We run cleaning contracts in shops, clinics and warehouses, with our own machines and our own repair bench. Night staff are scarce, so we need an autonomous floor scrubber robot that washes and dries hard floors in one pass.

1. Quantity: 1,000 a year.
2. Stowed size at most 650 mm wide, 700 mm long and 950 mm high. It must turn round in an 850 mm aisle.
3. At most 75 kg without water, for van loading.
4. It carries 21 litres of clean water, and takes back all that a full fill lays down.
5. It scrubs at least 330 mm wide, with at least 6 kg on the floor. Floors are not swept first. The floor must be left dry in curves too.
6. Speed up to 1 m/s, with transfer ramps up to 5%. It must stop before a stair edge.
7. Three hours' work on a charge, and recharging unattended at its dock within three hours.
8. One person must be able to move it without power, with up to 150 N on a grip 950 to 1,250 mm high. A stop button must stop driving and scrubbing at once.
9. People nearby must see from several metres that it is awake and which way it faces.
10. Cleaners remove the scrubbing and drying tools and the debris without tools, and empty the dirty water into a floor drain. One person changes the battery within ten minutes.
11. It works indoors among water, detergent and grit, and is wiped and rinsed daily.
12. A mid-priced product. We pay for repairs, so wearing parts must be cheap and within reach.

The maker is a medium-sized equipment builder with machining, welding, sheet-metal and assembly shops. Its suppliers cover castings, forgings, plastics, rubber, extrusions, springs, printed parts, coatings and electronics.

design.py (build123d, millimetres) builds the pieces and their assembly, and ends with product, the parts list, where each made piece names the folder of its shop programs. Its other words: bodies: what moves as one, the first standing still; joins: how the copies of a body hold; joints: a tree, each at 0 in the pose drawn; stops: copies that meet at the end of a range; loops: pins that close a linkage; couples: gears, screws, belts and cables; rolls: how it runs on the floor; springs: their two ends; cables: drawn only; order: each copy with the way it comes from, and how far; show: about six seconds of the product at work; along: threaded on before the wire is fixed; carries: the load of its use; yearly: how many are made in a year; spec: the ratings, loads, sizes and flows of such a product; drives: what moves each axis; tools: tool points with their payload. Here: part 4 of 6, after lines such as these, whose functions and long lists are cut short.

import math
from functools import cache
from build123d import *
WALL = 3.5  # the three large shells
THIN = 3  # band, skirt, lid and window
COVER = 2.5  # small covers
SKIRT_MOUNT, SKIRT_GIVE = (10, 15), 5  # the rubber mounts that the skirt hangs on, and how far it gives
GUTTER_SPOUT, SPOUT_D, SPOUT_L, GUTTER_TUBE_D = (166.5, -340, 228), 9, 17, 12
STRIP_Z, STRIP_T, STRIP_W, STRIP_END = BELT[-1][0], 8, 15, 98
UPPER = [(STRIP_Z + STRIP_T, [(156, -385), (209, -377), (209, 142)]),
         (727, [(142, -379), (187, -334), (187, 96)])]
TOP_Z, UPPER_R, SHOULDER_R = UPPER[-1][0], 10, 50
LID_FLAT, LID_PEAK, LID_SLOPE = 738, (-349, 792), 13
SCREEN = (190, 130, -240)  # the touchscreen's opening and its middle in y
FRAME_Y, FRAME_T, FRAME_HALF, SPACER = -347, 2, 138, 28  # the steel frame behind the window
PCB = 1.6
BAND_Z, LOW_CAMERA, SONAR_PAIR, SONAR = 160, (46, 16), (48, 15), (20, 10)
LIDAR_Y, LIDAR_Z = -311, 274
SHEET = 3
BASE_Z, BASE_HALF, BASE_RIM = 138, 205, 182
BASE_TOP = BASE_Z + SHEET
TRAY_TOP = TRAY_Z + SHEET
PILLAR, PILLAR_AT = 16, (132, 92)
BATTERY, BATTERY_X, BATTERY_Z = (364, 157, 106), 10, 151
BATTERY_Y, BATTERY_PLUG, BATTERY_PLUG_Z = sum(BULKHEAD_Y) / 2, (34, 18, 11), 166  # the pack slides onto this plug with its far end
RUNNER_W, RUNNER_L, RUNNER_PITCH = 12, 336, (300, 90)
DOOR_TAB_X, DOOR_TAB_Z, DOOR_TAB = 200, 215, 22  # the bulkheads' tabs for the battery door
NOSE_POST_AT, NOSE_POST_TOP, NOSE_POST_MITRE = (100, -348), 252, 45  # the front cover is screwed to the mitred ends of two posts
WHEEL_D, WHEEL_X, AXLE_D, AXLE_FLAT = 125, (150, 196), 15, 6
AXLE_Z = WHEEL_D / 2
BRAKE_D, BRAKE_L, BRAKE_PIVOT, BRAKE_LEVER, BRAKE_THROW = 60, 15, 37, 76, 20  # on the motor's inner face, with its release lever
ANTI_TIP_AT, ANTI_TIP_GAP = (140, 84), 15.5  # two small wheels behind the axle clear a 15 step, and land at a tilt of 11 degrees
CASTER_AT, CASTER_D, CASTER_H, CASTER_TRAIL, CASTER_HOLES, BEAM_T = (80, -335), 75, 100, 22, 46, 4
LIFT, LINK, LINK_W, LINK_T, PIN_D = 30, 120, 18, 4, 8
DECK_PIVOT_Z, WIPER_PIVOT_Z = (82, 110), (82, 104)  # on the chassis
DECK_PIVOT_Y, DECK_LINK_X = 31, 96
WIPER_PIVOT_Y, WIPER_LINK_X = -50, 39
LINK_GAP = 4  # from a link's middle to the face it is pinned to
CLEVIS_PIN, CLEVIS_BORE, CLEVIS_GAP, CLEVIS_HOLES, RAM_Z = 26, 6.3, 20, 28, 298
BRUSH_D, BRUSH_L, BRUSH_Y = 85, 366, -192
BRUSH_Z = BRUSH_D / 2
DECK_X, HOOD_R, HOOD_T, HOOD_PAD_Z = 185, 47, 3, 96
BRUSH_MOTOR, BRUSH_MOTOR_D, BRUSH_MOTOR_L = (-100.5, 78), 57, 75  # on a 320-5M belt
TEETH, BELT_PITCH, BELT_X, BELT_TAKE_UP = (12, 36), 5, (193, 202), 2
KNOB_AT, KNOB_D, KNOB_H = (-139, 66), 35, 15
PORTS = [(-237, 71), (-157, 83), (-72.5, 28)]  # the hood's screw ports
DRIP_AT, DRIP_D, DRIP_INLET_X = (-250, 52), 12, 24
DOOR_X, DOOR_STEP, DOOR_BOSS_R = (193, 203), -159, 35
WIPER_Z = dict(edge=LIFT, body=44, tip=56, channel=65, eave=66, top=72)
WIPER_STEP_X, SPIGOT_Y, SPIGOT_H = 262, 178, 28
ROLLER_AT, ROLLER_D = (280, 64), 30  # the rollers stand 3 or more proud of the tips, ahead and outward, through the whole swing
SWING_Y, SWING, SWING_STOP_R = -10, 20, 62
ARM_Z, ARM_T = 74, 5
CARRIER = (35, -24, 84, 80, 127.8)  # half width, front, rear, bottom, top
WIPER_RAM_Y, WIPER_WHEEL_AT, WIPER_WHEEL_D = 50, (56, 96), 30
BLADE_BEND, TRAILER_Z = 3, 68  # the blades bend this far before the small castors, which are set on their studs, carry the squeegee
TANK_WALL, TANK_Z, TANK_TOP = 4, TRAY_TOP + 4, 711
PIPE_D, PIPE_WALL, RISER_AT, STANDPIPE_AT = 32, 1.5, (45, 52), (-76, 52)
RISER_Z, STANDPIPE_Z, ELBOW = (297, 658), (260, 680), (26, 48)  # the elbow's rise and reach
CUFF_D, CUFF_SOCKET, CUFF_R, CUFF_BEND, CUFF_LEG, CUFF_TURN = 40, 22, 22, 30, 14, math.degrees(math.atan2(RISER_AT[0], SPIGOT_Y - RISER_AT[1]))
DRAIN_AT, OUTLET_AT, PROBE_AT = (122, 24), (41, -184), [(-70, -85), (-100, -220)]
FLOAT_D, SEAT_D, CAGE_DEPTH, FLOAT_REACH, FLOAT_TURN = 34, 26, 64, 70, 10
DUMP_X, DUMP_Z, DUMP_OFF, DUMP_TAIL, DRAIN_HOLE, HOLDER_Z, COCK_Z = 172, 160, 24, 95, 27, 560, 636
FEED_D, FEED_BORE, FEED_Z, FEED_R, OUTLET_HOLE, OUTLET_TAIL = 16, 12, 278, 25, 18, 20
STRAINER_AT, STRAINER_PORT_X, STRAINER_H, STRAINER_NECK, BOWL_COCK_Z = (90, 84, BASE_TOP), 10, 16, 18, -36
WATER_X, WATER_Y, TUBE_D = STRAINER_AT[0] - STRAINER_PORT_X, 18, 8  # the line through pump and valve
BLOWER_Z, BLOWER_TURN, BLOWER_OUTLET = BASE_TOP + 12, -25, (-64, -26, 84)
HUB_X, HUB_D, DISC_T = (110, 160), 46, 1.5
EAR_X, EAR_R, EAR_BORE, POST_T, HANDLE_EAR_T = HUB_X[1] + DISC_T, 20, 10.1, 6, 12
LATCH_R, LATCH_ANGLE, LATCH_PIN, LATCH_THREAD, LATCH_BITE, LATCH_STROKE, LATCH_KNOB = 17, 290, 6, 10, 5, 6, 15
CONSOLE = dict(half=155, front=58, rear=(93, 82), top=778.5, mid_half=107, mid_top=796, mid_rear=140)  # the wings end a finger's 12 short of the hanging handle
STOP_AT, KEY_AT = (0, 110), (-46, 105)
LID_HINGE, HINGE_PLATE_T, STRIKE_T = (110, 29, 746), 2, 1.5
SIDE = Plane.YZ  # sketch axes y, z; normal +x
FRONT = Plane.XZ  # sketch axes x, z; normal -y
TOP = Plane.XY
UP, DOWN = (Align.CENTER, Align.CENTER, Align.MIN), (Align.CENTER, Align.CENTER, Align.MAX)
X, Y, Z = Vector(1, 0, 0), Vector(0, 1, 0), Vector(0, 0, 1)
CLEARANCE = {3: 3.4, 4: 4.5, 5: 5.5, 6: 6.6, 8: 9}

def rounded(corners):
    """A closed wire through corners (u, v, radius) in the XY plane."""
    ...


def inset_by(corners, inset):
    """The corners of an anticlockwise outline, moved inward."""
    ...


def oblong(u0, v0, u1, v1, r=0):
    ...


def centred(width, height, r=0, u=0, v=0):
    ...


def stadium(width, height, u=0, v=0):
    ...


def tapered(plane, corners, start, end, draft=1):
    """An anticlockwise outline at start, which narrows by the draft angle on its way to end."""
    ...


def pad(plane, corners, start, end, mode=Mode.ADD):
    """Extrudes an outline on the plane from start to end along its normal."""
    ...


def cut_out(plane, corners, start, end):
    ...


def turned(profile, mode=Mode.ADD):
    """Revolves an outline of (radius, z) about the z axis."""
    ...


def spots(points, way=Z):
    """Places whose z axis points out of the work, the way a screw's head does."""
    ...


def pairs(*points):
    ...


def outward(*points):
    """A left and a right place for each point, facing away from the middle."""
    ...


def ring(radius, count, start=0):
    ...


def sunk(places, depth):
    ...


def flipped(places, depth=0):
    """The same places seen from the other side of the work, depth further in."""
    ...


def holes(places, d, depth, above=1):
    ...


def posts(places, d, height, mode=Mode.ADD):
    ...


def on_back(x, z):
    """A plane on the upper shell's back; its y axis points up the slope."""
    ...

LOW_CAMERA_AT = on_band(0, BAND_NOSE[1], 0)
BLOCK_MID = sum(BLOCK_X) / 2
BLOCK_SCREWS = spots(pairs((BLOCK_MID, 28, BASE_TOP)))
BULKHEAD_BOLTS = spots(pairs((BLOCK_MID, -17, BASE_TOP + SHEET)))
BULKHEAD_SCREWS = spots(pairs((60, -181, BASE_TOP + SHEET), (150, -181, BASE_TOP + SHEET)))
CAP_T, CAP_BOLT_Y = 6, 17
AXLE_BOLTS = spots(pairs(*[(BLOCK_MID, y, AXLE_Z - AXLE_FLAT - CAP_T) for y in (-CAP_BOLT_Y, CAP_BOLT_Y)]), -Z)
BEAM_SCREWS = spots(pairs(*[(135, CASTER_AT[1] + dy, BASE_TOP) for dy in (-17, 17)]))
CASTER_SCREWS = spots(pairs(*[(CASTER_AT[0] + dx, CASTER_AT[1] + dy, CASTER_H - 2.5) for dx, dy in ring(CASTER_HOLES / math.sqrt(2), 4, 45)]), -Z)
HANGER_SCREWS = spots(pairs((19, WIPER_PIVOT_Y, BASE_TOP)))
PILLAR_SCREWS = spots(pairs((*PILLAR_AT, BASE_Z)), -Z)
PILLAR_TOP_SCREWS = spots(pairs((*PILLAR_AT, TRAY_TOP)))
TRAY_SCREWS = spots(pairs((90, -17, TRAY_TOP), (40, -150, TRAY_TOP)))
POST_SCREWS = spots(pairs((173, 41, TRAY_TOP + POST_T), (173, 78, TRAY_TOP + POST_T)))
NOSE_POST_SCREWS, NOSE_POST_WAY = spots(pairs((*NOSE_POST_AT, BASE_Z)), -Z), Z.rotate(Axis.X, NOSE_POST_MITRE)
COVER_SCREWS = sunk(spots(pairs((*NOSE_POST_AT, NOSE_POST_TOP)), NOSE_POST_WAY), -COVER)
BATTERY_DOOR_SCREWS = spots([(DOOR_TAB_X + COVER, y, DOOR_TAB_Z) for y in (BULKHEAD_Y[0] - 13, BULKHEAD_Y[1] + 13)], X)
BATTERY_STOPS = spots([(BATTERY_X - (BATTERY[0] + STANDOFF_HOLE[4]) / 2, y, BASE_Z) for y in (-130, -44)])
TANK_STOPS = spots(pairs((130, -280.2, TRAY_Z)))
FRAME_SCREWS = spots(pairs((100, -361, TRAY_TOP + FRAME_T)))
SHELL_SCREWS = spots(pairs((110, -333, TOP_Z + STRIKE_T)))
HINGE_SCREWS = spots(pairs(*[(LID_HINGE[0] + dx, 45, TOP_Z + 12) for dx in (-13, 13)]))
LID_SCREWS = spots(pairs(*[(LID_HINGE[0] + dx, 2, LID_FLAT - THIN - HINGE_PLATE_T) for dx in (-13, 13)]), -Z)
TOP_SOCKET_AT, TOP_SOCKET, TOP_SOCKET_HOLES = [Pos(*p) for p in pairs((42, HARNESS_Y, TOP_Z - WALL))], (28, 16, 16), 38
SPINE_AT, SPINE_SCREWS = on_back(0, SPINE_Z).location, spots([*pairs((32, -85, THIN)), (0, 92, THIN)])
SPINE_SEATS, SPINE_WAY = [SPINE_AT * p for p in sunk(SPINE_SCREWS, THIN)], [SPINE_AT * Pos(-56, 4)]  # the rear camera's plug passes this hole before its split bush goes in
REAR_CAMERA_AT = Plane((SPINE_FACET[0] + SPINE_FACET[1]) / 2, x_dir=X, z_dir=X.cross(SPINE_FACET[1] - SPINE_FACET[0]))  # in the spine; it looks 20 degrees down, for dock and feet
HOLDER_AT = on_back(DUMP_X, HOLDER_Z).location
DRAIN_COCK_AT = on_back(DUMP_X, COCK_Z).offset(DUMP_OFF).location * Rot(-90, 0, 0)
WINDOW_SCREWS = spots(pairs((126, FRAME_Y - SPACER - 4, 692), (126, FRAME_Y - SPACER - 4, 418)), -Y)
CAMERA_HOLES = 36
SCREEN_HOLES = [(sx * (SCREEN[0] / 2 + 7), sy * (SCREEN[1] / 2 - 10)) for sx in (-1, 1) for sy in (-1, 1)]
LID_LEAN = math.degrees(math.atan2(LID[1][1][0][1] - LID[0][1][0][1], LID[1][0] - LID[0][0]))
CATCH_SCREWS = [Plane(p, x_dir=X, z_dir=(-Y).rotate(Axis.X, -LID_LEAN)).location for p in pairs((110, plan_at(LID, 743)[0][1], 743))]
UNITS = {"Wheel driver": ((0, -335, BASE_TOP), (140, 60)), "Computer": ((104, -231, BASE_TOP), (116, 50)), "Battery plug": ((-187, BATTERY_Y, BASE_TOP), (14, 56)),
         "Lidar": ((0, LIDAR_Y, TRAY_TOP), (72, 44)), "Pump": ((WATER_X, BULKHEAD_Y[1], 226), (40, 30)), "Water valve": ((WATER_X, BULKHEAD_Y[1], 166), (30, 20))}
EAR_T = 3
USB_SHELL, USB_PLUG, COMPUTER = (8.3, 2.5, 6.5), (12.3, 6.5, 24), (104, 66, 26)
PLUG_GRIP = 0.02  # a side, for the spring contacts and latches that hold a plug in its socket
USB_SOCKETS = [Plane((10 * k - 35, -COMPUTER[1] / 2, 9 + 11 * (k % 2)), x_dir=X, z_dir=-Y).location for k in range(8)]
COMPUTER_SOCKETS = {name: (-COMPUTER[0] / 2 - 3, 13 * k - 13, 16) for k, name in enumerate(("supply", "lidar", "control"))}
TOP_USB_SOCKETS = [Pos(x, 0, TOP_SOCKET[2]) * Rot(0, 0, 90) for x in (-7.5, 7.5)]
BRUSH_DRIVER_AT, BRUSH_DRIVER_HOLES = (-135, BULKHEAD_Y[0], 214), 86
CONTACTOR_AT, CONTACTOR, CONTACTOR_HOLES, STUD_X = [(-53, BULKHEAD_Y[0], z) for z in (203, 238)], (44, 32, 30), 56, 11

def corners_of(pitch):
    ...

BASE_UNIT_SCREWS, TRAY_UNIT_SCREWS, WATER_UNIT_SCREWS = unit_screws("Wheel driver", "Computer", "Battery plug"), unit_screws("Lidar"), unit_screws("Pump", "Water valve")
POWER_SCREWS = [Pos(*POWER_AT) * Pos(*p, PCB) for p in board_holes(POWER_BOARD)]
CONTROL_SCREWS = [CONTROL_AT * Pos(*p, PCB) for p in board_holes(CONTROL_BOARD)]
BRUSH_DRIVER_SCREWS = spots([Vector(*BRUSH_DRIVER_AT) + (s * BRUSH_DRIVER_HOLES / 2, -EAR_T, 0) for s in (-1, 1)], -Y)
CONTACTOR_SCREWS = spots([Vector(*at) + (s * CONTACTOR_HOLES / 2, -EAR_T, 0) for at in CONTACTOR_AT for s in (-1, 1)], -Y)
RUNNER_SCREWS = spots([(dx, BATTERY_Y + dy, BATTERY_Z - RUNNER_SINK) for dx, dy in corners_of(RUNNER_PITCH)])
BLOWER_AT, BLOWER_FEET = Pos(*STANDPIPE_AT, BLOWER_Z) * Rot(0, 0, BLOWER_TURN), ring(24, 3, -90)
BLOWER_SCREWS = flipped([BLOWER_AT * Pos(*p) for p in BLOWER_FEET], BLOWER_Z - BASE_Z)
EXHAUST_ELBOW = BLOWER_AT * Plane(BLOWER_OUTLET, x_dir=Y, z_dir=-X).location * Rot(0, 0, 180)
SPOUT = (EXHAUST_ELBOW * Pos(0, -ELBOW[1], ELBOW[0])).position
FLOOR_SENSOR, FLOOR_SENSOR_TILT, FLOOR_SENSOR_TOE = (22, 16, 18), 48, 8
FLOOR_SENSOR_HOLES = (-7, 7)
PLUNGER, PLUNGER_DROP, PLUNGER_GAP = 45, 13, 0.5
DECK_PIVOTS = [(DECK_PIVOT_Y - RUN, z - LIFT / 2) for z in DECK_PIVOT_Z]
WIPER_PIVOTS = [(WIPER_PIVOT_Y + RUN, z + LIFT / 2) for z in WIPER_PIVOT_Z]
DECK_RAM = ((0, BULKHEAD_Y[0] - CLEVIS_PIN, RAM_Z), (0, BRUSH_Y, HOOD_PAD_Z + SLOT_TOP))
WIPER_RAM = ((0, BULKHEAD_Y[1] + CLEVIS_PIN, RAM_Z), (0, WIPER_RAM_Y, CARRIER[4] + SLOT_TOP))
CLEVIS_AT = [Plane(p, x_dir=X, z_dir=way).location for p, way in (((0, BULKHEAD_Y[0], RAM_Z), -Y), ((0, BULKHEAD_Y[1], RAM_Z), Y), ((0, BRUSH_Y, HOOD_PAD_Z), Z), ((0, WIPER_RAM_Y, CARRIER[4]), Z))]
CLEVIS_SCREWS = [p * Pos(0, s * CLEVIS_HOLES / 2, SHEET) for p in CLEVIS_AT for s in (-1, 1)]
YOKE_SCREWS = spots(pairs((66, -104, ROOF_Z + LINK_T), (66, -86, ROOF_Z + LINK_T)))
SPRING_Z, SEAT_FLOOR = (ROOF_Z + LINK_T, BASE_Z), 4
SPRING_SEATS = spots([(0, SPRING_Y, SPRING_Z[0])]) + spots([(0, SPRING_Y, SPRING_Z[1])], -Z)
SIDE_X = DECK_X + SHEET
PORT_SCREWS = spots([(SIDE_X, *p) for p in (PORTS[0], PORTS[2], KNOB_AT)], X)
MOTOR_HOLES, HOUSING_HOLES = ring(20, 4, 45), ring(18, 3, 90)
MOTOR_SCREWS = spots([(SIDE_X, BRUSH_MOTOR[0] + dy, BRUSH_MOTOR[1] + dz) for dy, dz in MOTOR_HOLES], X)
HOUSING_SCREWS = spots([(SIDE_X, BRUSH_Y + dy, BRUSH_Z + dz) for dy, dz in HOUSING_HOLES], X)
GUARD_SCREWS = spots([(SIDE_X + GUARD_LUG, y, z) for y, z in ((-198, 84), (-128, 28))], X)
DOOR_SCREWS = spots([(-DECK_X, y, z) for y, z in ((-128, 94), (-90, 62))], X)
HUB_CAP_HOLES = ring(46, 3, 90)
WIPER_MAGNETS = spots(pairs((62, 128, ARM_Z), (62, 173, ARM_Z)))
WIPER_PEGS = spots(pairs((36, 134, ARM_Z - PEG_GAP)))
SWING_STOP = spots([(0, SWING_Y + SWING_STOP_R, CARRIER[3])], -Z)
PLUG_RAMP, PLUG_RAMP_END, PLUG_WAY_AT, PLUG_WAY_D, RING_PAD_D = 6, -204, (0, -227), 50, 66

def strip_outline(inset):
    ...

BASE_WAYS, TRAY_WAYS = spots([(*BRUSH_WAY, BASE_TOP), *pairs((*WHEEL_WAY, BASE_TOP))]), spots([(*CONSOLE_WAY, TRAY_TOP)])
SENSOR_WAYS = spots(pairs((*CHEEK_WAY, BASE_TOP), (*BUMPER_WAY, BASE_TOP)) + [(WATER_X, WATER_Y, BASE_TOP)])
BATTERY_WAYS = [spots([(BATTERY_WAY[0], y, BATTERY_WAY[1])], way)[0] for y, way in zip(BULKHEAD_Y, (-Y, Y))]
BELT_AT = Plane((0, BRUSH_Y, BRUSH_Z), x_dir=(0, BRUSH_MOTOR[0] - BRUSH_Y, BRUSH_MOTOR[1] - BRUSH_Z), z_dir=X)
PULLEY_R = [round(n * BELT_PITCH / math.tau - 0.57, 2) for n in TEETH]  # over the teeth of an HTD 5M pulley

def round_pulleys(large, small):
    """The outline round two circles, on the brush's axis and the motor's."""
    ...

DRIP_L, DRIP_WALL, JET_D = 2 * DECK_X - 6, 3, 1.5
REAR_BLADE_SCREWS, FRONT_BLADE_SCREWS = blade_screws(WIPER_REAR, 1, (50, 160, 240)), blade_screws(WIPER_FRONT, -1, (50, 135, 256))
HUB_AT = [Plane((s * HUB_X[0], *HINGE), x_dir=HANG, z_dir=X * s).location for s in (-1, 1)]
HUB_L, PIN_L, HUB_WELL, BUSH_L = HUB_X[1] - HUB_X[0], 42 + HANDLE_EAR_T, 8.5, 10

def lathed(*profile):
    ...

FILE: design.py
def make_clevis_pin():  # ISO 2341, 6 x 30, grooved
    grip = CLEVIS_GAP + 2 * SHEET + 0.2
    return lathed((0, 2), (5, 2), (5, 0), (3, 0), (3, -grip), (2.5, -grip), (2.5, -grip - 0.75), (3, -grip - 0.75), (3, -29), (2.4, -30), (0, -30))


MOTOR_FLAT = oblong(3.2, -4, 5, 4)


def make_brush_motor():
    r = BRUSH_MOTOR_D / 2
    with BuildPart() as motor:
        turned([(0, -BRUSH_MOTOR_L), (r - 2, -BRUSH_MOTOR_L), (r, 2 - BRUSH_MOTOR_L), (r, 0), (12.5, 0), (12.5, 2), (4.05, 2), (4.05, -8), (14.5, -8), (14.5, -62), (0, -62)])
        holes(spots([(*p, 0) for p in MOTOR_HOLES]), 4, 7, 0)
    return motor.part


def make_brush_rotor():
    with BuildPart() as rotor:
        turned([(0, -61.8), (14, -61.8), (14, -8.2), (4, -8.2), (4, 19), (0, 19)])
        cut_out(TOP, MOTOR_FLAT, 6.5, 19)
    return rotor.part


def pulley(profile, index):
    with BuildPart() as wheel:
        turned(profile)
        posts(spots([(*p, BELT_X[0] - DECK_X - 0.5) for p in ring(PULLEY_R[index] - 0.5, TEETH[index])]), 3, BELT_X[1] - BELT_X[0] + 1, Mode.SUBTRACT)
        if index:
            holes(spots([(PULLEY_R[index], 0, 12.5)], X), 4, PULLEY_R[index], 0)
        else:
            pad(TOP, MOTOR_FLAT, 6.5, 18.5)
    return wheel.part


def make_motor_pulley():
    return pulley([(4.02, 6.5), (11.5, 6.5), (11.5, 7.5), (PULLEY_R[0], 7.5), (PULLEY_R[0], 17.5), (11.5, 17.5), (11.5, 18.5), (4.02, 18.5)], 0)


def make_brush_pulley():
    return pulley([(6, 0), (8.5, 0), (8.5, 7.5), (PULLEY_R[1], 7.5), (PULLEY_R[1], 17.5), (6, 17.5)], 1)


def make_brush_belt():
    with BuildPart() as belt:
        loop = Face(round_pulleys(PULLEY_R[1] + 1.8, PULLEY_R[0] + 1.8), [round_pulleys(*PULLEY_R[::-1])])
        extrude(BELT_AT.offset(BELT_X[0]) * loop, amount=BELT_X[1] - BELT_X[0], dir=X)
    return belt.part


def make_roller_brush():
    """Along z: a core with a coned hexagon socket in a cup at each end, and twelve rows of bristles."""
    half, cup, socket = BRUSH_L / 2, 26, 30
    end = [(0, half - cup - 5), (8.5, half - cup - 5), (15, half - cup), (24, half - cup), (24, half - 2.5), (26.5, half), (28, half)]
    with BuildPart() as brush:
        turned([*[(r, -z) for r, z in end], *end[::-1]])
        for k in range(12):
            pad(Plane.XY.rotated((0, 0, 30 * k)), [(27, -2), (BRUSH_D / 2 - 0.1, -3.5), (BRUSH_D / 2 - 0.1, 3.5), (27, 2)], -half, half)
        for start in (half - cup - socket, cup - half):
            cut_out(TOP, ring(17.3 / math.sqrt(3), 6), start, start + socket)
    return brush.part


def battery_key(z, play=0):
    """The keyed outline of the pack's plug, in y and z."""
    u, v = BATTERY_PLUG[0] / 2 + play, BATTERY_PLUG[1] / 2 + play
    return [(-u, z - v), (u, z - v), (u, z + v), (5 - u, z + v), (-u, z + v - 5)]


def make_battery():
    """Its socket is in the far end, and its grip in the end behind the door."""
    end = BATTERY[0] / 2
    with BuildPart() as battery:
        Box(*BATTERY, align=UP)
        fillet(battery.edges().filter_by(Axis.Z), 8)
        cut_out(SIDE, battery_key(BATTERY_PLUG_Z - BATTERY_Z, 0.5), -end, BATTERY_PLUG[2] + 1 - end)
        cut_out(FRONT, [(end - 26, 10, 4), (end, 10), (end, 36), (end - 6, 36), (end - 6, 52, 4), (end - 26, 52, 4)], -50, 50)
    return battery.part


def make_battery_plug():
    """Its nose floats 2 each way, and carries the load's poles and the charger's."""
    face, z = BATTERY_X - BATTERY[0] / 2 - UNITS["Battery plug"][0][0], BATTERY_PLUG_Z - BASE_TOP
    with BuildPart() as plug:
        unit_foot("Battery plug")
        pad(TOP, centred(24, 44, 2), 0, z + 13)
        pad(SIDE, battery_key(z), 0, face + BATTERY_PLUG[2] - 4)
        add(tapered(SIDE, battery_key(z), face + BATTERY_PLUG[2] - 4, face + BATTERY_PLUG[2], 30))
    return plug.part


def make_contactor():
    width, height, depth = CONTACTOR
    with BuildPart() as contactor:
        pad(TOP, centred(CONTACTOR_HOLES + 10, height, 3), 0, EAR_T)
        pad(TOP, centred(width, height, 4), 0, depth)
        posts(spots([(s * STUD_X, 0, depth) for s in (-1, 1)]), 8, 5)
        holes(spots([(s * CONTACTOR_HOLES / 2, 0, EAR_T) for s in (-1, 1)]), CLEARANCE[3], EAR_T)
    return contactor.part


def unit_foot(name, margin=5):
    """The flange by which a bought unit is screwed down."""
    pitch = UNITS[name][1]
    pad(TOP, centred(pitch[0] + 2 * margin, pitch[1] + 2 * margin, 3), 0, EAR_T)
    holes(spots([(*p, EAR_T) for p in corners_of(pitch)]), CLEARANCE[3], EAR_T)


def fins(width, depth, z, count):
    for k in range(count):
        pad(TOP, centred(2, depth, 0, (k - (count - 1) / 2) * (width - 6) / (count - 1)), z, z + 8)


def make_wheel_driver():
    with BuildPart() as driver:
        unit_foot("Wheel driver")
        pad(TOP, centred(126, 70, 2), 0, 26)
        fins(126, 56, 26, 12)
        pad(TOP, centred(100, 8, 0, 0, 38), 8, 22)  # plug-in terminals
    return driver.part


def make_brush_driver():
    with BuildPart() as driver:
        pad(TOP, centred(BRUSH_DRIVER_HOLES + 10, 52, 3), 0, EAR_T)
        pad(TOP, centred(74, 52, 2), 0, 18)
        fins(74, 44, 18, 8)
        holes(spots([(s * BRUSH_DRIVER_HOLES / 2, 0, EAR_T) for s in (-1, 1)]), CLEARANCE[3], EAR_T)
    return driver.part


def usb_sockets(places):
    for place in places:
        cut_out(Plane(place), inset_by(stadium(*USB_SHELL[:2]), PLUG_GRIP), -USB_SHELL[2], 0)


def make_computer():
    width, depth, height = COMPUTER
    with BuildPart() as computer:
        unit_foot("Computer")
        pad(TOP, centred(width, depth, 2), 0, height)
        fins(width, depth - 10, height, 12)
        usb_sockets(USB_SOCKETS)
        for x, y, z in COMPUTER_SOCKETS.values():
            pad(SIDE, centred(10, 8, 1, y, z), x - 3, x + 3)
            cut_out(SIDE, centred(8, 6, 0, y, z), x - 3, x + 1)
    return computer.part


def make_usb_plug():
    """Its shell lies under z = 0."""
    with BuildPart() as plug:
        pad(TOP, stadium(*USB_SHELL[:2]), -USB_SHELL[2], 0)
        pad(TOP, centred(*USB_PLUG[:2], 2), 0, USB_PLUG[2])
    return plug.part


ANGLED_PLUG = (20, 9)  # its length and its depth


def make_angled_usb_plug():
    """Its shell lies above z = 0, in a camera's back, and its lead leaves downward."""
    with BuildPart() as plug:
        pad(TOP, stadium(*USB_SHELL[:2]), 0, USB_SHELL[2])
        pad(TOP, oblong(-USB_PLUG[0] / 2, -ANGLED_PLUG[0], USB_PLUG[0] / 2, 4, 2), -ANGLED_PLUG[1], 0)
    return plug.part


def top_socket():
    pad(TOP, centred(TOP_SOCKET_HOLES + 8, TOP_SOCKET[1], 3), 0, EAR_T)
    pad(TOP, centred(*TOP_SOCKET[:2], 2), 0, TOP_SOCKET[2])
    holes(spots([(s * TOP_SOCKET_HOLES / 2, 0, EAR_T) for s in (-1, 1)]), CLEARANCE[3], EAR_T)


CONSOLE_KEY, CONSOLE_PLUG_H = [(-11, -5), (11, -5), (11, 5), (-8, 5), (-11, 2)], 18


def make_console_socket():
    with BuildPart() as socket:
        top_socket()
        cut_out(TOP, inset_by(CONSOLE_KEY, PLUG_GRIP), TOP_SOCKET[2] - 8, TOP_SOCKET[2])
    return socket.part


def make_console_plug():
    with BuildPart() as plug:
        pad(TOP, CONSOLE_KEY, -8, 0)
        pad(TOP, centred(26, 14, 2), 0, CONSOLE_PLUG_H)
    return plug.part


def make_twin_usb_socket():
    with BuildPart() as socket:
        top_socket()
        usb_sockets(TOP_USB_SOCKETS)
    return socket.part


def push_fit(point, way):
    """A port for the water tube, with its mouth at the point."""
    posts(flipped(spots([point], way)), 13, 9)
    holes(spots([point], way), TUBE_D, 8, 0)


PUMP_INLET, PUMP_OUTLET, PUMP_TOP, VALVE_PORT, VALVE_COIL = (0, -18, 42), (0, -34, WATER_Y), 36, 19, 44


def make_pump():
    """Its y axis points up: the motor stands over the head."""
    with BuildPart() as pump:
        unit_foot("Pump")
        pad(TOP, oblong(-15, -30, 15, -6, 3), 0, 34)
        posts(spots([(0, -6, WATER_Y)], Y), 28, PUMP_TOP + 6)
        push_fit(PUMP_INLET, Z)
        push_fit(PUMP_OUTLET, -Y)
    return pump.part


def make_water_valve():
    with BuildPart() as valve:
        unit_foot("Water valve")
        pad(TOP, centred(20, 22, 2), 0, 28)
        posts(spots([(0, 0, 28)]), 20, 26)
        for side in (-1, 1):
            push_fit((0, side * VALVE_PORT, WATER_Y), Y * side)
    return valve.part


def barbed_tail(tip, way):
    """The outline of a tail for the feed hose, from its tip to its root."""
    r = FEED_BORE / 2
    return [(r - 1.5, tip), (r, tip), (r + 0.7, tip + 4 * way), (r + 0.2, tip + 4 * way)]


def make_tank_outlet():
    """Spun into the tank's floor, whose underside is z = 0."""
    r = FEED_BORE / 2
    return lathed(*barbed_tail(-OUTLET_TAIL, 1), (r + 0.2, -4), (17, -4), (17, 0), (OUTLET_HOLE / 2, 0), (OUTLET_HOLE / 2, TANK_WALL), (r - 1.5, TANK_WALL))


def make_outlet_strainer():
    """The strainer's head stands on z = 0, with its neck through the base plate."""
    r, top = FEED_BORE / 2, STRAINER_H
    with BuildPart() as head:
        pad(TOP, centred(42, 28, 8), 0, top)
        posts(spots([(0, 0, 0)], -Z), 22, STRAINER_NECK)
        add(Pos(STRAINER_PORT_X, 0) * Solid.revolve(FRONT * Face(rounded([*barbed_tail(top + 20, -1), (r + 0.2, top), (r - 1.5, top)])), 360, Axis.Z))
        push_fit((-STRAINER_PORT_X, 0, top + 9), Z)
        holes(spots([(STRAINER_PORT_X, 0, top)]), 2 * r - 3, top - 3)
        holes(spots([(0, 0, -STRAINER_NECK)], -Z), 16, STRAINER_NECK + top - 3)
    return head.part


BOWL_BALL, BOWL_BORE = 17, 11


def make_strainer_bowl():
    """Screws onto the head's neck; its cock lies about z = BOWL_COCK_Z."""
    neck_end, floor, spout, r = -STRAINER_NECK, BOWL_COCK_Z + 10, BOWL_COCK_Z - 17, BOWL_BORE / 2
    with BuildPart() as bowl:
        turned([(r, spout), (r + 2, spout), (r + 2, spout + 8), (11.5, spout + 8, 1), (11.5, floor - 2), (15, floor - 2, 2), (15, neck_end + 8), (11, neck_end + 8), (11, neck_end), (8, neck_end), (8, floor + 2), (r, floor)])
        with Locations((0, 0, BOWL_COCK_Z)):
            Sphere(BOWL_BALL / 2 + 0.02, mode=Mode.SUBTRACT)
        holes(spots([(0, 11.5, BOWL_COCK_Z)], Y), 5, 4)
    return bowl.part


def make_strainer_lever():
    """Shut: its wings and the ball's bore lie across the cock."""
    with BuildPart() as lever:
        with Locations((0, 0, BOWL_COCK_Z)):
            Sphere(BOWL_BALL / 2)
        holes(spots([(BOWL_BALL / 2, 0, BOWL_COCK_Z)], X), BOWL_BORE, BOWL_BALL + 1)
        posts(spots([(0, 7.5, BOWL_COCK_Z)], Y), 4.9, 10)
        pad(FRONT, stadium(22, 6, 0, BOWL_COCK_Z), -26, -16)
    return lever.part


FEED_ENDS = Vector(*OUTLET_AT, TANK_Z - OUTLET_TAIL + 16), Vector(*STRAINER_AT) + (STRAINER_PORT_X, 0, STRAINER_H + 4)


def make_feed_hose():
    """From the clean tank's outlet through both bulkheads, over the battery, to the strainer."""
    start, end = FEED_ENDS
    with BuildPart() as hose:
        with BuildLine() as path:
            FilletPolyline(start, (*OUTLET_AT, FEED_Z), (end.X, -40, FEED_Z), (end.X, end.Y, FEED_Z), end, radius=FEED_R)
        with BuildSketch(Plane(start)):
            Circle(FEED_D / 2)
            Circle(FEED_BORE / 2, mode=Mode.SUBTRACT)
        sweep(path=path.line)
    return hose.part


def make_ear_clip():
    r = FEED_D / 2 - 0.3
    with BuildPart() as clip:
        turned([(r, -3.5), (r + 0.6, -3.5), (r + 0.6, 3.5), (r, 3.5)])
        pad(TOP, oblong(r + 0.2, -2.5, r + 3, 2.5, 1), -3.5, 3.5)
    return clip.part


def make_lidar_body():
    with BuildPart() as lidar:
        unit_foot("Lidar", 6)
        pad(TOP, centred(60, 60, 8), 0, 46)
        turned([(5.05, -14), (22, -14), (22, 1), (0, 1), (0, -1), (9, -1), (9, -5), (5.05, -5)])
    return lidar.part


def make_lidar_head():
    low = LIDAR_Z - TRAY_TOP
    return lathed((0, low), (18, low, 3), (23.5, -14.4), (5, -14.4), (5, -4.9), (8.8, -4.9), (8.8, -1.2), (0, -1.2))


def make_blower():
    """A bypass blower standing on its motor: the inlet on top, the outlet tangential."""
    with BuildPart() as blower:
        turned([(0, 0), (35, 0, 3), (35, 58), (50, 62, 3), (50, 100, 6), (16, 100), (16, 106), (14, 106), (14, 96), (46, 96), (46, 68), (0, 68)])
        posts(spots([BLOWER_OUTLET], X), PIPE_D, 40)
        holes(spots([BLOWER_OUTLET], -X), 26, 50)
        holes(spots([(*p, 0) for p in BLOWER_FEET], -Z), 4, 8)
    return blower.part


def make_blower_mount():
    with BuildPart() as mount:
        turned([(0, 0), (7.5, 0), (7, 6), (7.5, 12), (2, 12), (2, 18), (0, 18)])
        holes(spots([(0, 0, 0)], -Z), 4, 6)
    return mount.part


def make_skirt_mount():
    d, height = SKIRT_MOUNT
    with BuildPart() as mount:
        Cylinder(d / 2, height, align=UP)
        holes(spots([(0, 0, 0)], -Z) + spots([(0, 0, height)]), 4, 6)
    return mount.part


SOCKET_R = PIPE_D / 2 - 0.5  # rubber sockets, stretched onto the pipe


def make_elbow():
    """Rubber, for 32 mm pipe, which ends at z = 0 in its socket."""
    with BuildPart() as elbow:
        with BuildLine(SIDE) as path:
            FilletPolyline((0, 0), (0, ELBOW[0]), (-ELBOW[1], ELBOW[0]), radius=22)
        with BuildSketch():
            Circle(17.5)
            Circle(PIPE_D / 2 - PIPE_WALL, mode=Mode.SUBTRACT)
        sweep(path=path.line)
        turned([(SOCKET_R, -14), (18.5, -14), (18.5, 0), (SOCKET_R, 0)])
    return elbow.part


CUFF_KNEE = Pos(0, CUFF_R, CUFF_SOCKET) * Rot(-CUFF_BEND, 0, 0) * Pos(0, -CUFF_R, 0)


def make_hose_cuff():
    """Moulded onto the suction hose. Its socket opens at z = 0 and is stretched over a 32 mm pipe; the hose leaves it leaning toward +y."""
    with BuildPart() as cuff:
        with BuildLine() as path:
            socket = Line((0, 0, 0), (0, 0, CUFF_SOCKET))
            TangentArc(socket @ 1, CUFF_KNEE.position, tangent=Z)
            Line(CUFF_KNEE.position, (CUFF_KNEE * Pos(0, 0, CUFF_LEG)).position)
        with BuildSketch():
            Circle(CUFF_D / 2)
            Circle(PIPE_D / 2 - 0.7, mode=Mode.SUBTRACT)
        sweep(path=path.line)
    return cuff.part


def make_muffler():
    """A foam-lined can: the elbow's spout goes into its top, and its tail through the base plate, whose underside is z = 0."""
    top, r = SPOUT.Z - BASE_Z, PIPE_D / 2
    return lathed((r - PIPE_WALL, -12), (r, -12), (r, 8), (24, 12), (24, top, 2), (20, top + 2), (20, top + 12), (17.2, top + 12), (17.2, top), (r - PIPE_WALL, top))


CAGE_R = FLOAT_D / 2 + 1


def make_float_housing():
    """A flat return duct on the standpipe, whose end is z = 0; the seat is in its floor, and faces down."""
    seat = spots([(0, -FLOAT_REACH, 0)], -Z)
    with BuildPart() as duct:
        pad(TOP, stadium(42, FLOAT_REACH + 42, 0, -FLOAT_REACH / 2), 0, 21.5)
        cut_out(TOP, stadium(39, FLOAT_REACH + 39, 0, -FLOAT_REACH / 2), 1.5, 20)
        turned([(PIPE_D / 2 + 0.05, -14), (18.5, -14), (18.5, 0), (PIPE_D / 2 + 0.05, 0)])
        holes(spots([(0, 0, 0)], -Z), PIPE_D - 2 * PIPE_WALL, 2, 0)
        posts(seat, 2 * CAGE_R + 6, 5)
        holes(sunk(seat, -5), 2 * CAGE_R + 2.9, 5, 0)  # grips the cage by 0.1
        holes(seat, SEAT_D, 2, 0)
    return duct.part


def make_suction_filter():
    """The mesh cage that guides the ball; it hangs from z = 0 under the seat, and pulls off to be rinsed."""
    with BuildPart() as cage:
        turned([(0, -CAGE_DEPTH), (CAGE_R + 1.5, -CAGE_DEPTH), (CAGE_R + 1.5, 0), (CAGE_R, 0), (CAGE_R, 2 - CAGE_DEPTH), (0, 2 - CAGE_DEPTH)])
        for plane in (FRONT, SIDE):
            cut_out(plane, oblong(-10, 2 - CAGE_DEPTH, 10, -7, 3), -30, 30)
    return cage.part


def make_float_ball():
    with BuildPart() as ball:
        Sphere(FLOAT_D / 2)
    return ball.part


def make_lid_hinge_foot():
    """A friction hinge about x: the leaf on the shell."""
    low = TOP_Z - LID_HINGE[2]
    with BuildPart() as leaf:
        pad(TOP, oblong(-23, 7, 23, 26, 3), low, low + 12)
        pad(SIDE, [(0, low + 6), (10, low + 6), (6, 0), (0, 0)], -8, 8)
        Cylinder(6, 16, rotation=(0, 90, 0))
        Cylinder(2.5, 46, rotation=(0, 90, 0))
        holes(spots([(dx, 45 - LID_HINGE[1], low + 12) for dx in (-13, 13)]), CLEARANCE[5], 12)
    return leaf.part


def make_lid_hinge_leaf():
    low = LID_FLAT - LID_HINGE[2]
    with BuildPart() as leaf:
        pad(SIDE, [(-44, low), (-4, low), (0, -6), (6, -6, 6), (6, 6, 6), (-44, 6, 4)], -23, 23)
        cut_out(TOP, oblong(-8.1, -11, 8.1, 8), low, 7)
        holes(spots([(23, 0, 0)], X), 5, 46)
        holes(spots([(dx, 2 - LID_HINGE[1], low) for dx in (-13, 13)], -Z), 5, 10)
    return leaf.part


LATCH_L = 9


def make_latch_body():
    """Its collar lies on z = 0 against the ear, and its thread below."""
    with BuildPart() as body:
        pad(TOP, ring(12 / math.sqrt(3), 6), 0, 6)
        posts(spots([(0, 0, -HANDLE_EAR_T)]), LATCH_THREAD, HANDLE_EAR_T + LATCH_L)
        holes(spots([(0, 0, LATCH_L)]), LATCH_PIN + 0.05, HANDLE_EAR_T + LATCH_L)
    return body.part


def make_latch_pin():
    """Its spring holds the knob against the body."""
    r, tip, knob = LATCH_PIN / 2, -HANDLE_EAR_T - DISC_T - LATCH_BITE, LATCH_KNOB / 2
    return lathed((0, tip), (r - 0.5, tip), (r, tip + 0.5), (r, LATCH_L), (5, LATCH_L), (5, LATCH_L + 10, 2), (knob, LATCH_L + 12, 1), (knob, LATCH_L + 17, 2), (0, LATCH_L + 17))


def make_touchscreen():
    with BuildPart() as screen:
        pad(TOP, centred(SCREEN[0] + 26, SCREEN[1] + 22, 8), 0, 5)
        pad(TOP, centred(SCREEN[0] - 2, SCREEN[1] - 6, 6), -14, 0)
        cut_out(TOP, centred(SCREEN[0] - 6, SCREEN[1] - 14, 2), 4.4, 5)
        holes(spots([(*p, 0) for p in SCREEN_HOLES], -Z), 3, 4)
    return screen.part


def sensor(size, depth, lenses, lens_d):
    """A stadium-shaped sensor along z, with its lenses or transducers."""
    pad(TOP, stadium(*size), 0, depth)
    holes(spots([(x, 0, depth) for x in lenses]), lens_d, 0.6)


def camera(size, depth, lenses, lens_d):
    with BuildPart() as body:
        sensor(size, depth, lenses, lens_d)
        holes(spots([(s * CAMERA_HOLES / 2, 0, 0) for s in (-1, 1)], -Z), 3, 6)
        usb_sockets([Rot(180, 0, 0)])
    return body.part


def make_floor_camera():
    """Looks out through the band or the spine cover, whose inner face is z = 0."""
    with BuildPart() as body:
        pad(TOP, centred(84, 22, 4), -18, 0)
        sensor(LOW_CAMERA, THIN, (-13, 13), 9)
        holes(spots([(x, 0, 0) for x in (-36, 36)]), 3, 7)
    return body.part


def sonar(size, lenses, lens_d):
    with BuildPart() as body:
        pad(TOP, centred(size[0] + 6, size[1] + 3, 4), -14, 0)
        sensor(size, THIN, lenses, lens_d)
    return body.part


def make_bumper_switch():
    with BuildPart() as body:
        pad(TOP, centred(32, 16, 2), -20, 0)
        holes(spots([(dx, 0, 0) for dx in (-11, 11)]), 4, 8)
        posts(spots([(0, 0, -PLUNGER_DROP)], -Y), 6, PLUNGER)
    return body.part


def make_drop_sensor():
    """Lies against the face frame at z = 0; its lens leans down."""
    root, way = Z * FLOOR_SENSOR[2] - Z * 2, (-Y).rotate(Axis.X, -FLOOR_SENSOR_TILT)
    with BuildPart() as body:
        pad(TOP, centred(*FLOOR_SENSOR[:2], 2), 0, FLOOR_SENSOR[2])
        posts(spots([root - way * 3], way), 11, 14)
        holes(spots([root + way * 11], way), 8, 0.6)
        holes(spots([(x, 0, 0) for x in FLOOR_SENSOR_HOLES], -Z), 3, 6)
    return body.part


def small_box(width, height, depth, *threads):
    """A small unit that lies against a wall at z = 0."""
    with BuildPart() as body:
        pad(TOP, centred(width, height, 2), -depth, 0)
        for x, size in threads:
            holes(spots([(x, 0, 0)]), size, 7)
    return body.part


def make_lid_catch():
    """Lies against the lid's leaning front at z = 0; its foot lands flat on the strike."""
    lean, drop = math.radians(LID_LEAN), CATCH_SCREWS[0].position.Z - TOP_Z - STRIKE_T
    foot = lambda z: (((THIN * math.cos(lean) - z) * math.sin(lean) - drop) / math.cos(lean), z)
    with BuildPart() as catch:
        pad(SIDE, [foot(0), foot(-16), (6, -16, 2), (6, 0)], -8, 8)
        holes(spots([(0, 0, 0)]), 3, 7)
    return catch.part


def make_lid_strike():
    with BuildPart() as strike:
        pad(TOP, oblong(-8, -27, 8, 7, 3), 0, STRIKE_T)
        holes(spots([(0, 0, STRIKE_T)]), CLEARANCE[4], STRIKE_T)
    return strike.part


def make_key():
    with BuildPart() as key:
        turned([(0, -12), (6.95, -12), (6.95, 7), (0, 7)])
        pad(SIDE, [(-4, 6), (4, 6), (4, 12), (11, 15, 3), (11, 29, 7), (-11, 29, 7), (-11, 15, 3), (-4, 12)], -2, 2)
    return key.part


LEVER_Z, COCK_BALL, COCK_BORE = 17, 30, 18


def make_drain_cock():
    """A ball cock on the dump hose's free end, along z."""
    r, top = COCK_BORE / 2, 2 * LEVER_Z
    with BuildPart() as cock:
        turned([(r, -26), (12.5, -26), (12.5, 0), (19, 0, 2), (19, top, 2), (12, top), (12, top + 8), (r, top + 8)])
        with Locations((0, 0, LEVER_Z)):
            Sphere(COCK_BALL / 2 + 0.02, mode=Mode.SUBTRACT)
        holes(spots([(0, -19, LEVER_Z)], -Y), 8, 6)
    return cock.part

def make_drain_hose():
    """From the waste tank's outlet, past the pillar and up the back to the cock; stretched over their 25 mm tails."""
    start, knee, end = Vector(*DRAIN_AT, TANK_Z - DUMP_TAIL + 24), on_back(DUMP_X, UPPER[0][0]).offset(DUMP_OFF).origin, (DRAIN_COCK_AT * Pos(0, 0, -2)).position
    with BuildPart() as hose:
        with BuildLine() as path:
            FilletPolyline(start, (*DRAIN_AT, DUMP_Z), (DUMP_X, 100, DUMP_Z), (DUMP_X, knee.Y, DUMP_Z), knee, end, radius=45)
        with BuildSketch(Plane(start)):
            Circle(15)
            Circle(12.2, mode=Mode.SUBTRACT)
        sweep(path=path.line)
    return hose.part


def make_hose_holder():
    """A spring clip that stands on z = 0."""
    with BuildPart() as holder:
        pad(FRONT, centred(16, DUMP_OFF, 0, 0, DUMP_OFF / 2), -8, 8)
        posts(spots([(0, -8, DUMP_OFF)], Y), 35, 16)
        holes(spots([(0, 8, DUMP_OFF)], Y), 29.4, 16)
        cut_out(FRONT, [(-12, DUMP_OFF + 8), (12, DUMP_OFF + 8), (17, DUMP_OFF + 20), (-17, DUMP_OFF + 20)], -8, 8)
        holes(spots([(0, 0, 0)], -Z), 4, 7)
    return holder.part


def make_drain_lever():
    """Shut: the lever and the ball's bore lie across the cock."""
    with BuildPart() as lever:
        with Locations((0, 0, LEVER_Z)):
            Sphere(COCK_BALL / 2)
        holes(spots([(COCK_BALL / 2, 0, LEVER_Z)], X), COCK_BORE, COCK_BALL + 1)
        posts(spots([(0, -13, LEVER_Z)], -Y), 7.9, 9)
        pad(FRONT, oblong(-28, LEVER_Z - 5, 6, LEVER_Z + 5, 4), 20, 26)
    return lever.part


def make_led_tape():
    with BuildPart() as tape:
        pad(TOP, strip_outline(0.5 + STRIP_W), STRIP_Z, STRIP_Z + STRIP_T)
        cut_out(TOP, strip_outline(2 + STRIP_W), STRIP_Z, STRIP_Z + STRIP_T)
        cut_out(TOP, oblong(-220, STRIP_END - 2, 220, 160), STRIP_Z, STRIP_Z + STRIP_T)
    return tape.part


# ---- What is fitted where: each set of copies is (piece, places)
def facing(point, way, across=Y):
    return Plane(point, x_dir=across, z_dir=way).location


WHEEL_AT = [facing((s * WHEEL_X[0], 0, AXLE_Z), X * s, Y * s) for s in (-1, 1)]
HUB_CAP_AT = [p * Pos(0, 0, WHEEL_X[1] - WHEEL_X[0]) for p in WHEEL_AT]
CASTERS = [Pos(*p) for p in pairs((*CASTER_AT, CASTER_H))]
CASTER_AXLES = pairs((CASTER_AT[0], CASTER_AT[1] + CASTER_TRAIL, CASTER_D / 2))
TRAILING_AXLES = pairs((*WIPER_WHEEL_AT, LIFT + BLADE_BEND + WIPER_WHEEL_D / 2))
CAP_Z, ANTI_TIP_AXLES = AXLE_Z - AXLE_FLAT, pairs((*ANTI_TIP_AT, ANTI_TIP_GAP + WIPER_WHEEL_D / 2))
BRAKE_LEVER_AT = [facing(p, X) for p in pairs((WHEEL_X[0] - 7.95, 0, AXLE_Z + BRAKE_PIVOT))]
FLOOR_CAMERA_AT = [p * Pos(0, 0, -THIN) for p in (LOW_CAMERA_AT.location, SPINE_AT * REAR_CAMERA_AT.location)]
# Each link: its pivot on the chassis, its other pivot, and the way that the pins' heads face at each (X * s outward, X * -s inward)
LINKS = [(Vector(s * DECK_LINK_X, DECK_PIVOT_Y, z), Vector(s * DECK_LINK_X, *p), X * -s, X * s) for z, p in zip(DECK_PIVOT_Z, DECK_PIVOTS) for s in (-1, 1)]
LINKS += [(Vector(s * WIPER_LINK_X, WIPER_PIVOT_Y, z), Vector(s * WIPER_LINK_X, *p), X * s, X * s) for z, p in zip(WIPER_PIVOT_Z, WIPER_PIVOTS) for s in (-1, 1)]
RAMS = [(Vector(top), Vector(foot)) for top, foot in (DECK_RAM, WIPER_RAM)]
RAM_PINS = [RAMS[0][0], RAMS[1][0], RAMS[0][1], RAMS[1][1]]
DRIVE_END, IDLE_END = facing((DECK_X, BRUSH_Y, BRUSH_Z), -X, -Y), facing((-DECK_X, BRUSH_Y, BRUSH_Z), X)
MOTOR_AT, PULLEY_AT = facing((DECK_X, *BRUSH_MOTOR), X), facing((DECK_X, BRUSH_Y, BRUSH_Z), X)
KNOB_PLACE = facing((-DOOR_X[1], *KNOB_AT), -X)
PANEL_SWITCHES = spots([(*p, CONSOLE["mid_top"]) for p in (STOP_AT, KEY_AT)])
on_face = lambda x, y, z: facing((x, y, z), -Y, X)
PLATE_Z = LID_SCREWS[0].position.Z
in_hubs = lambda z, x=0: [p * Pos(x, 0, z) for p in HUB_AT]
in_hub_wells = lambda depth: flipped(in_hubs(HUB_WELL - depth))
leaning_wall = lambda lean: -THIN * math.cos(math.radians(lean))

FITTED = {
    "hub stators": ("Hub stator", WHEEL_AT), "hub rotors": ("Hub rotor", WHEEL_AT), "tyres": ("Tyre", WHEEL_AT), "hub caps": ("Hub cap", HUB_CAP_AT),
    "hub cap screws": ("Screw M3x8", [p * Pos(*h, COVER) for p in HUB_CAP_AT for h in HUB_CAP_HOLES]),
    "axle blocks": ("Axle block", [Pos(*p) for p in pairs((BLOCK_MID, 0, 0))]),
    "axle caps": ("Axle cap", [Pos(-BLOCK_MID, 0, CAP_Z) * Rot(0, 180, 0), Pos(BLOCK_MID, 0, CAP_Z - CAP_T)]), "brake levers": ("Brake lever", BRAKE_LEVER_AT),
    "lever switches": ("Lever switch", BRAKE_LEVER_AT),
    "axle bolts": ("Cap screw M8x20", AXLE_BOLTS), "block screws": ("Screw M8x20", BLOCK_SCREWS), "bulkhead bolts": ("Screw M8x20", BULKHEAD_BOLTS),
    "caster plates": ("Caster plate", CASTERS), "caster forks": ("Caster fork", CASTERS), "caster wheels": ("Caster wheel", spots(CASTER_AXLES, X)),
    "caster screws": ("Screw M6x12", CASTER_SCREWS), "beam screws": ("Screw M6x12", BEAM_SCREWS),
    "beam nuts": ("Clinch nut M6", flipped(BEAM_SCREWS, SHEET + BEAM_T) + flipped(CASTER_SCREWS, 2.5 + BEAM_T)),
    "hanger screws": ("Screw M6x12", HANGER_SCREWS), "hanger nuts": ("Clinch nut M6", flipped(HANGER_SCREWS, SHEET + LINK_T)),
    "bulkhead screws": ("Screw M6x12", BULKHEAD_SCREWS), "tray screws": ("Screw M6x12", TRAY_SCREWS), "post screws": ("Screw M6x16", POST_SCREWS),
    "base nuts": ("Clinch nut M6", flipped(BULKHEAD_SCREWS, 2 * SHEET)), "spring nut": ("Clinch nut M5", flipped(SPRING_SEATS[1:], SHEET)),
    "rear bulkhead nuts": ("Clinch nut M6", flipped(TRAY_SCREWS[:2], 2 * SHEET)), "front bulkhead nuts": ("Clinch nut M6", flipped(TRAY_SCREWS[2:], 2 * SHEET)),
    "tab nuts": ("Clinch nut M4", flipped(BATTERY_DOOR_SCREWS, COVER + SHEET)), "strap nuts": ("Clinch nut M5", flipped(CLEVIS_SCREWS[:4], 3 * SHEET)),
    "tray nuts": ("Clinch nut M6", flipped(POST_SCREWS, POST_T + SHEET)), "frame foot nuts": ("Clinch nut M5", flipped(FRAME_SCREWS, FRAME_T + SHEET)),
    "frame nuts": ("Clinch nut M4", flipped(SHELL_SCREWS, STRIKE_T + WALL + FRAME_T) + flipped(WINDOW_SCREWS, SPACER + 4 + FRAME_T)),
    "battery stops": ("Standoff M4x30", BATTERY_STOPS), "tank stops": ("Standoff M4x30", TANK_STOPS),
    "cover posts": ("Cover post", [Pos(*p) for p in pairs((*NOSE_POST_AT, BASE_TOP))]), "cover post screws": ("Screw M6x16", NOSE_POST_SCREWS),
    "cover screws": ("Screw M4x12", COVER_SCREWS), "battery door screws": ("Screw M4x8", BATTERY_DOOR_SCREWS), "gutter tubes": ("Gutter tube", spots(pairs((*GUTTER_SPOUT[:2], BASE_Z)))),
    "pillars": ("Pillar", [Pos(*p) for p in pairs((*PILLAR_AT, BASE_TOP))]),
    "pillar screws": ("Screw M6x16", PILLAR_SCREWS), "pillar top screws": ("Screw M6x16", PILLAR_TOP_SCREWS),
    "runners": ("Battery runner", [Pos(0, BATTERY_Y + s * RUNNER_PITCH[1] / 2, BASE_TOP) for s in (-1, 1)]), "runner screws": ("Countersunk screw M4x12", RUNNER_SCREWS),
    "battery end pad": ("Battery pad", [facing((BATTERY_X + BATTERY[0] / 2, BATTERY_Y, DOOR_TAB_Z - 2), X, Z)]),
    "waste pads": ("Tank pad", [Pos(x, -70, TRAY_TOP) for x in (-150, -30, 30, 150)] + [Pos(x, 96, TRAY_TOP) * Rot(0, 0, 90) for x in (-60, 60)]),
    "clean pads": ("Tank pad", [Pos(x, -208, TRAY_TOP) for x in (-150, 150)]), "ring pad": ("Ring pad", [Pos(*PLUG_WAY_AT, TRAY_TOP)]),
    "frame screws": ("Screw M5x8", FRAME_SCREWS), "top clevis screws": ("Screw M5x12", CLEVIS_SCREWS[:4]),
    "deck clevis screws": ("Screw M5x10", CLEVIS_SCREWS[4:6]), "carrier clevis screws": ("Screw M5x10", CLEVIS_SCREWS[6:]), "lid screws": ("Screw M5x12", LID_SCREWS),
    "yoke screws": ("Screw M5x12", YOKE_SCREWS), "port screws": ("Screw M5x16", PORT_SCREWS), "hinge screws": ("Screw M5x25", HINGE_SCREWS),
    "door pegs": ("Cap screw M5x10", spots([(-DECK_X, *p) for p in PORTS[:2]], -X)),
    "spring seats": ("Spring seat", SPRING_SEATS), "lower seat screw": ("Screw M5x16", sunk(SPRING_SEATS[:1], -SEAT_FLOOR)), "upper seat screw": ("Screw M5x10", sunk(SPRING_SEATS[1:], -SEAT_FLOOR)),
    "links": ("Lift link", [facing((a + b) / 2, X, b - a) for a, b, _, _ in LINKS]),
    "link bushes": ("Link bush", [facing(p - way * (LINK_T / 2), -way) for a, b, u, v in LINKS for p, way in ((a, u), (b, v))]),
    "chassis pins": ("Link pin", [facing(a + way * (LINK_T / 2 + 0.2), way) for a, _, way, _ in LINKS]),
    "deck pins": ("Link pin", [facing(b + way * (LINK_T / 2 + 0.2), way) for _, b, _, way in LINKS[:4]]),
    "carrier pins": ("Link pin", [facing(b + way * (LINK_T / 2 + 0.2), way) for _, b, _, way in LINKS[4:]]),
    "yoke nuts": ("Jam nut M6", [facing(b - way * (LINK_GAP + LINK_T), -way) for _, b, _, way in LINKS[:4]]),
    "hanger pin nuts": ("Jam nut M6", [facing(a - way * (LINK_GAP + LINK_T), -way) for a, _, way, _ in LINKS[4:]]),
    "clevises": ("Clevis", CLEVIS_AT[:2]), "slotted clevises": ("Slotted clevis", CLEVIS_AT[2:]),
    "actuator cases": ("Actuator case", [facing(top, top - foot, X) for top, foot in RAMS]), "actuator rods": ("Actuator rod", [facing(foot, top - foot, X) for top, foot in RAMS]),
    "clevis pins": ("Clevis pin", [facing(p + X * (CLEVIS_GAP / 2 + SHEET), X) for p in RAM_PINS]),
    "clips": ("E-clip", [facing(p - X * (CLEVIS_GAP / 2 + SHEET + 0.22), -X, -Z) for p in RAM_PINS]),
    "drive outer rings": ("Bearing outer ring", [DRIVE_END * Pos(0, 0, z) for z in (8, 0)]), "drive inner rings": ("Bearing inner ring", [DRIVE_END * Pos(0, 0, z) for z in (8, 0)]),
    "idler outer ring": ("Bearing outer ring", [IDLE_END * Pos(0, 0, 7)]), "idler inner ring": ("Bearing inner ring", [IDLE_END * Pos(0, 0, 7)]),
    "stub screw": ("Screw M5x30", [facing((-SIDE_X, BRUSH_Y, BRUSH_Z), -X)]), "stub nut": ("Lock nut M5", [IDLE_END * Pos(0, 0, 16.2)]),
    "motor screws": ("Screw M4x8", MOTOR_SCREWS), "housing screws": ("Screw M4x10", HOUSING_SCREWS), "guard screws": ("Screw M3x6", GUARD_SCREWS),
    "door screws": ("Tapping screw 2.9x9.5", DOOR_SCREWS),
    "drip plugs": ("Drip plug", outward((DRIP_L / 2, *DRIP_AT))),
    "rear blade screws": ("Screw M4x10", sunk(REAR_BLADE_SCREWS, -0.03)), "front blade screws": ("Screw M4x10", FRONT_BLADE_SCREWS),
    "magnets": ("Magnet", sunk(WIPER_MAGNETS, 5)), "pegs": ("Locating pin", WIPER_PEGS),
    "swing stop": ("Link pin", sunk(SWING_STOP, -6.2)), "swing nut": ("Jam nut M8", spots([(0, SWING_Y, ARM_Z)], -Z)),
    "swing bushes": ("Pivot bush", spots([(0, SWING_Y, CARRIER[4])]) + spots([(0, SWING_Y, CARRIER[3])], -Z)),
    "tip rollers": ("Tip roller", spots(pairs((*ROLLER_AT, WIPER_Z["tip"] + 0.2)))), "roller pins": ("Roller pin", spots(pairs((*ROLLER_AT, WIPER_Z["tip"] + 12)))),
    "trailing forks": ("Trailing fork", [Pos(*p) for p in pairs((*WIPER_WHEEL_AT, TRAILER_Z))]), "trailing wheels": ("Trailing wheel", spots(TRAILING_AXLES, X)),
    "trailing nuts": ("Jam nut M6", spots(pairs((*WIPER_WHEEL_AT, ARM_Z + ARM_T)))),
    "anti-tip forks": ("Trailing fork", [Pos(*p) for p in pairs((*ANTI_TIP_AT, ANTI_TIP_GAP + TRAILER_Z - LIFT - BLADE_BEND))]), "anti-tip wheels": ("Trailing wheel", spots(ANTI_TIP_AXLES, X)),
    "anti-tip nuts": ("Jam nut M6", spots(pairs((*ANTI_TIP_AT, CAP_Z)))),
    "riser cuff": ("Hose cuff", [Pos(*RISER_AT, RISER_Z[0] + 20) * Rot(0, 0, CUFF_TURN) * Rot(0, 180, 0)]), "spigot cuff": ("Hose cuff", [Pos(0, SPIGOT_Y, WIPER_Z["top"] + 6) * Rot(0, 0, CUFF_TURN + 180)]),
    "hose clips": ("Hose clip", [facing((*DRAIN_AT, TANK_Z - DUMP_TAIL + 12), Z, X), DRAIN_COCK_AT * Pos(0, 0, -14) * Rot(0, 0, -90)]),
    "holder screw": ("Screw M4x8", flipped([HOLDER_AT], WALL)), "elbows": ("Elbow", [Pos(*RISER_AT, RISER_Z[1]), EXHAUST_ELBOW]),
    "contactors": ("Contactor", [on_face(*p) for p in CONTACTOR_AT]), "contactor screws": ("Screw M3x6", CONTACTOR_SCREWS),
    "base unit screws": ("Screw M3x6", BASE_UNIT_SCREWS), "tray unit screws": ("Screw M3x6", TRAY_UNIT_SCREWS), "brush driver screws": ("Screw M3x6", BRUSH_DRIVER_SCREWS),
    "power standoffs": ("Standoff M3x10", sunk(POWER_SCREWS, PCB + 10)), "control standoffs": ("Standoff M3x10", sunk(CONTROL_SCREWS, PCB + 10)),
    "power screws": ("Screw M3x6", POWER_SCREWS), "control screws": ("Screw M3x6", CONTROL_SCREWS),
    "base bushes": ("Large cable bush", BASE_WAYS), "tray bushes": ("Large cable bush", TRAY_WAYS), "sensor bushes": ("Small cable bush", SENSOR_WAYS),
    "battery bushes": ("Large cable bush", BATTERY_WAYS), "spine bush": ("Split cable bush", flipped(SPINE_WAY, WALL)),
    "blower mounts": ("Blower mount", [BLOWER_AT * Pos(*p, -12) for p in BLOWER_FEET]), "blower screws": ("Screw M4x8", BLOWER_SCREWS),
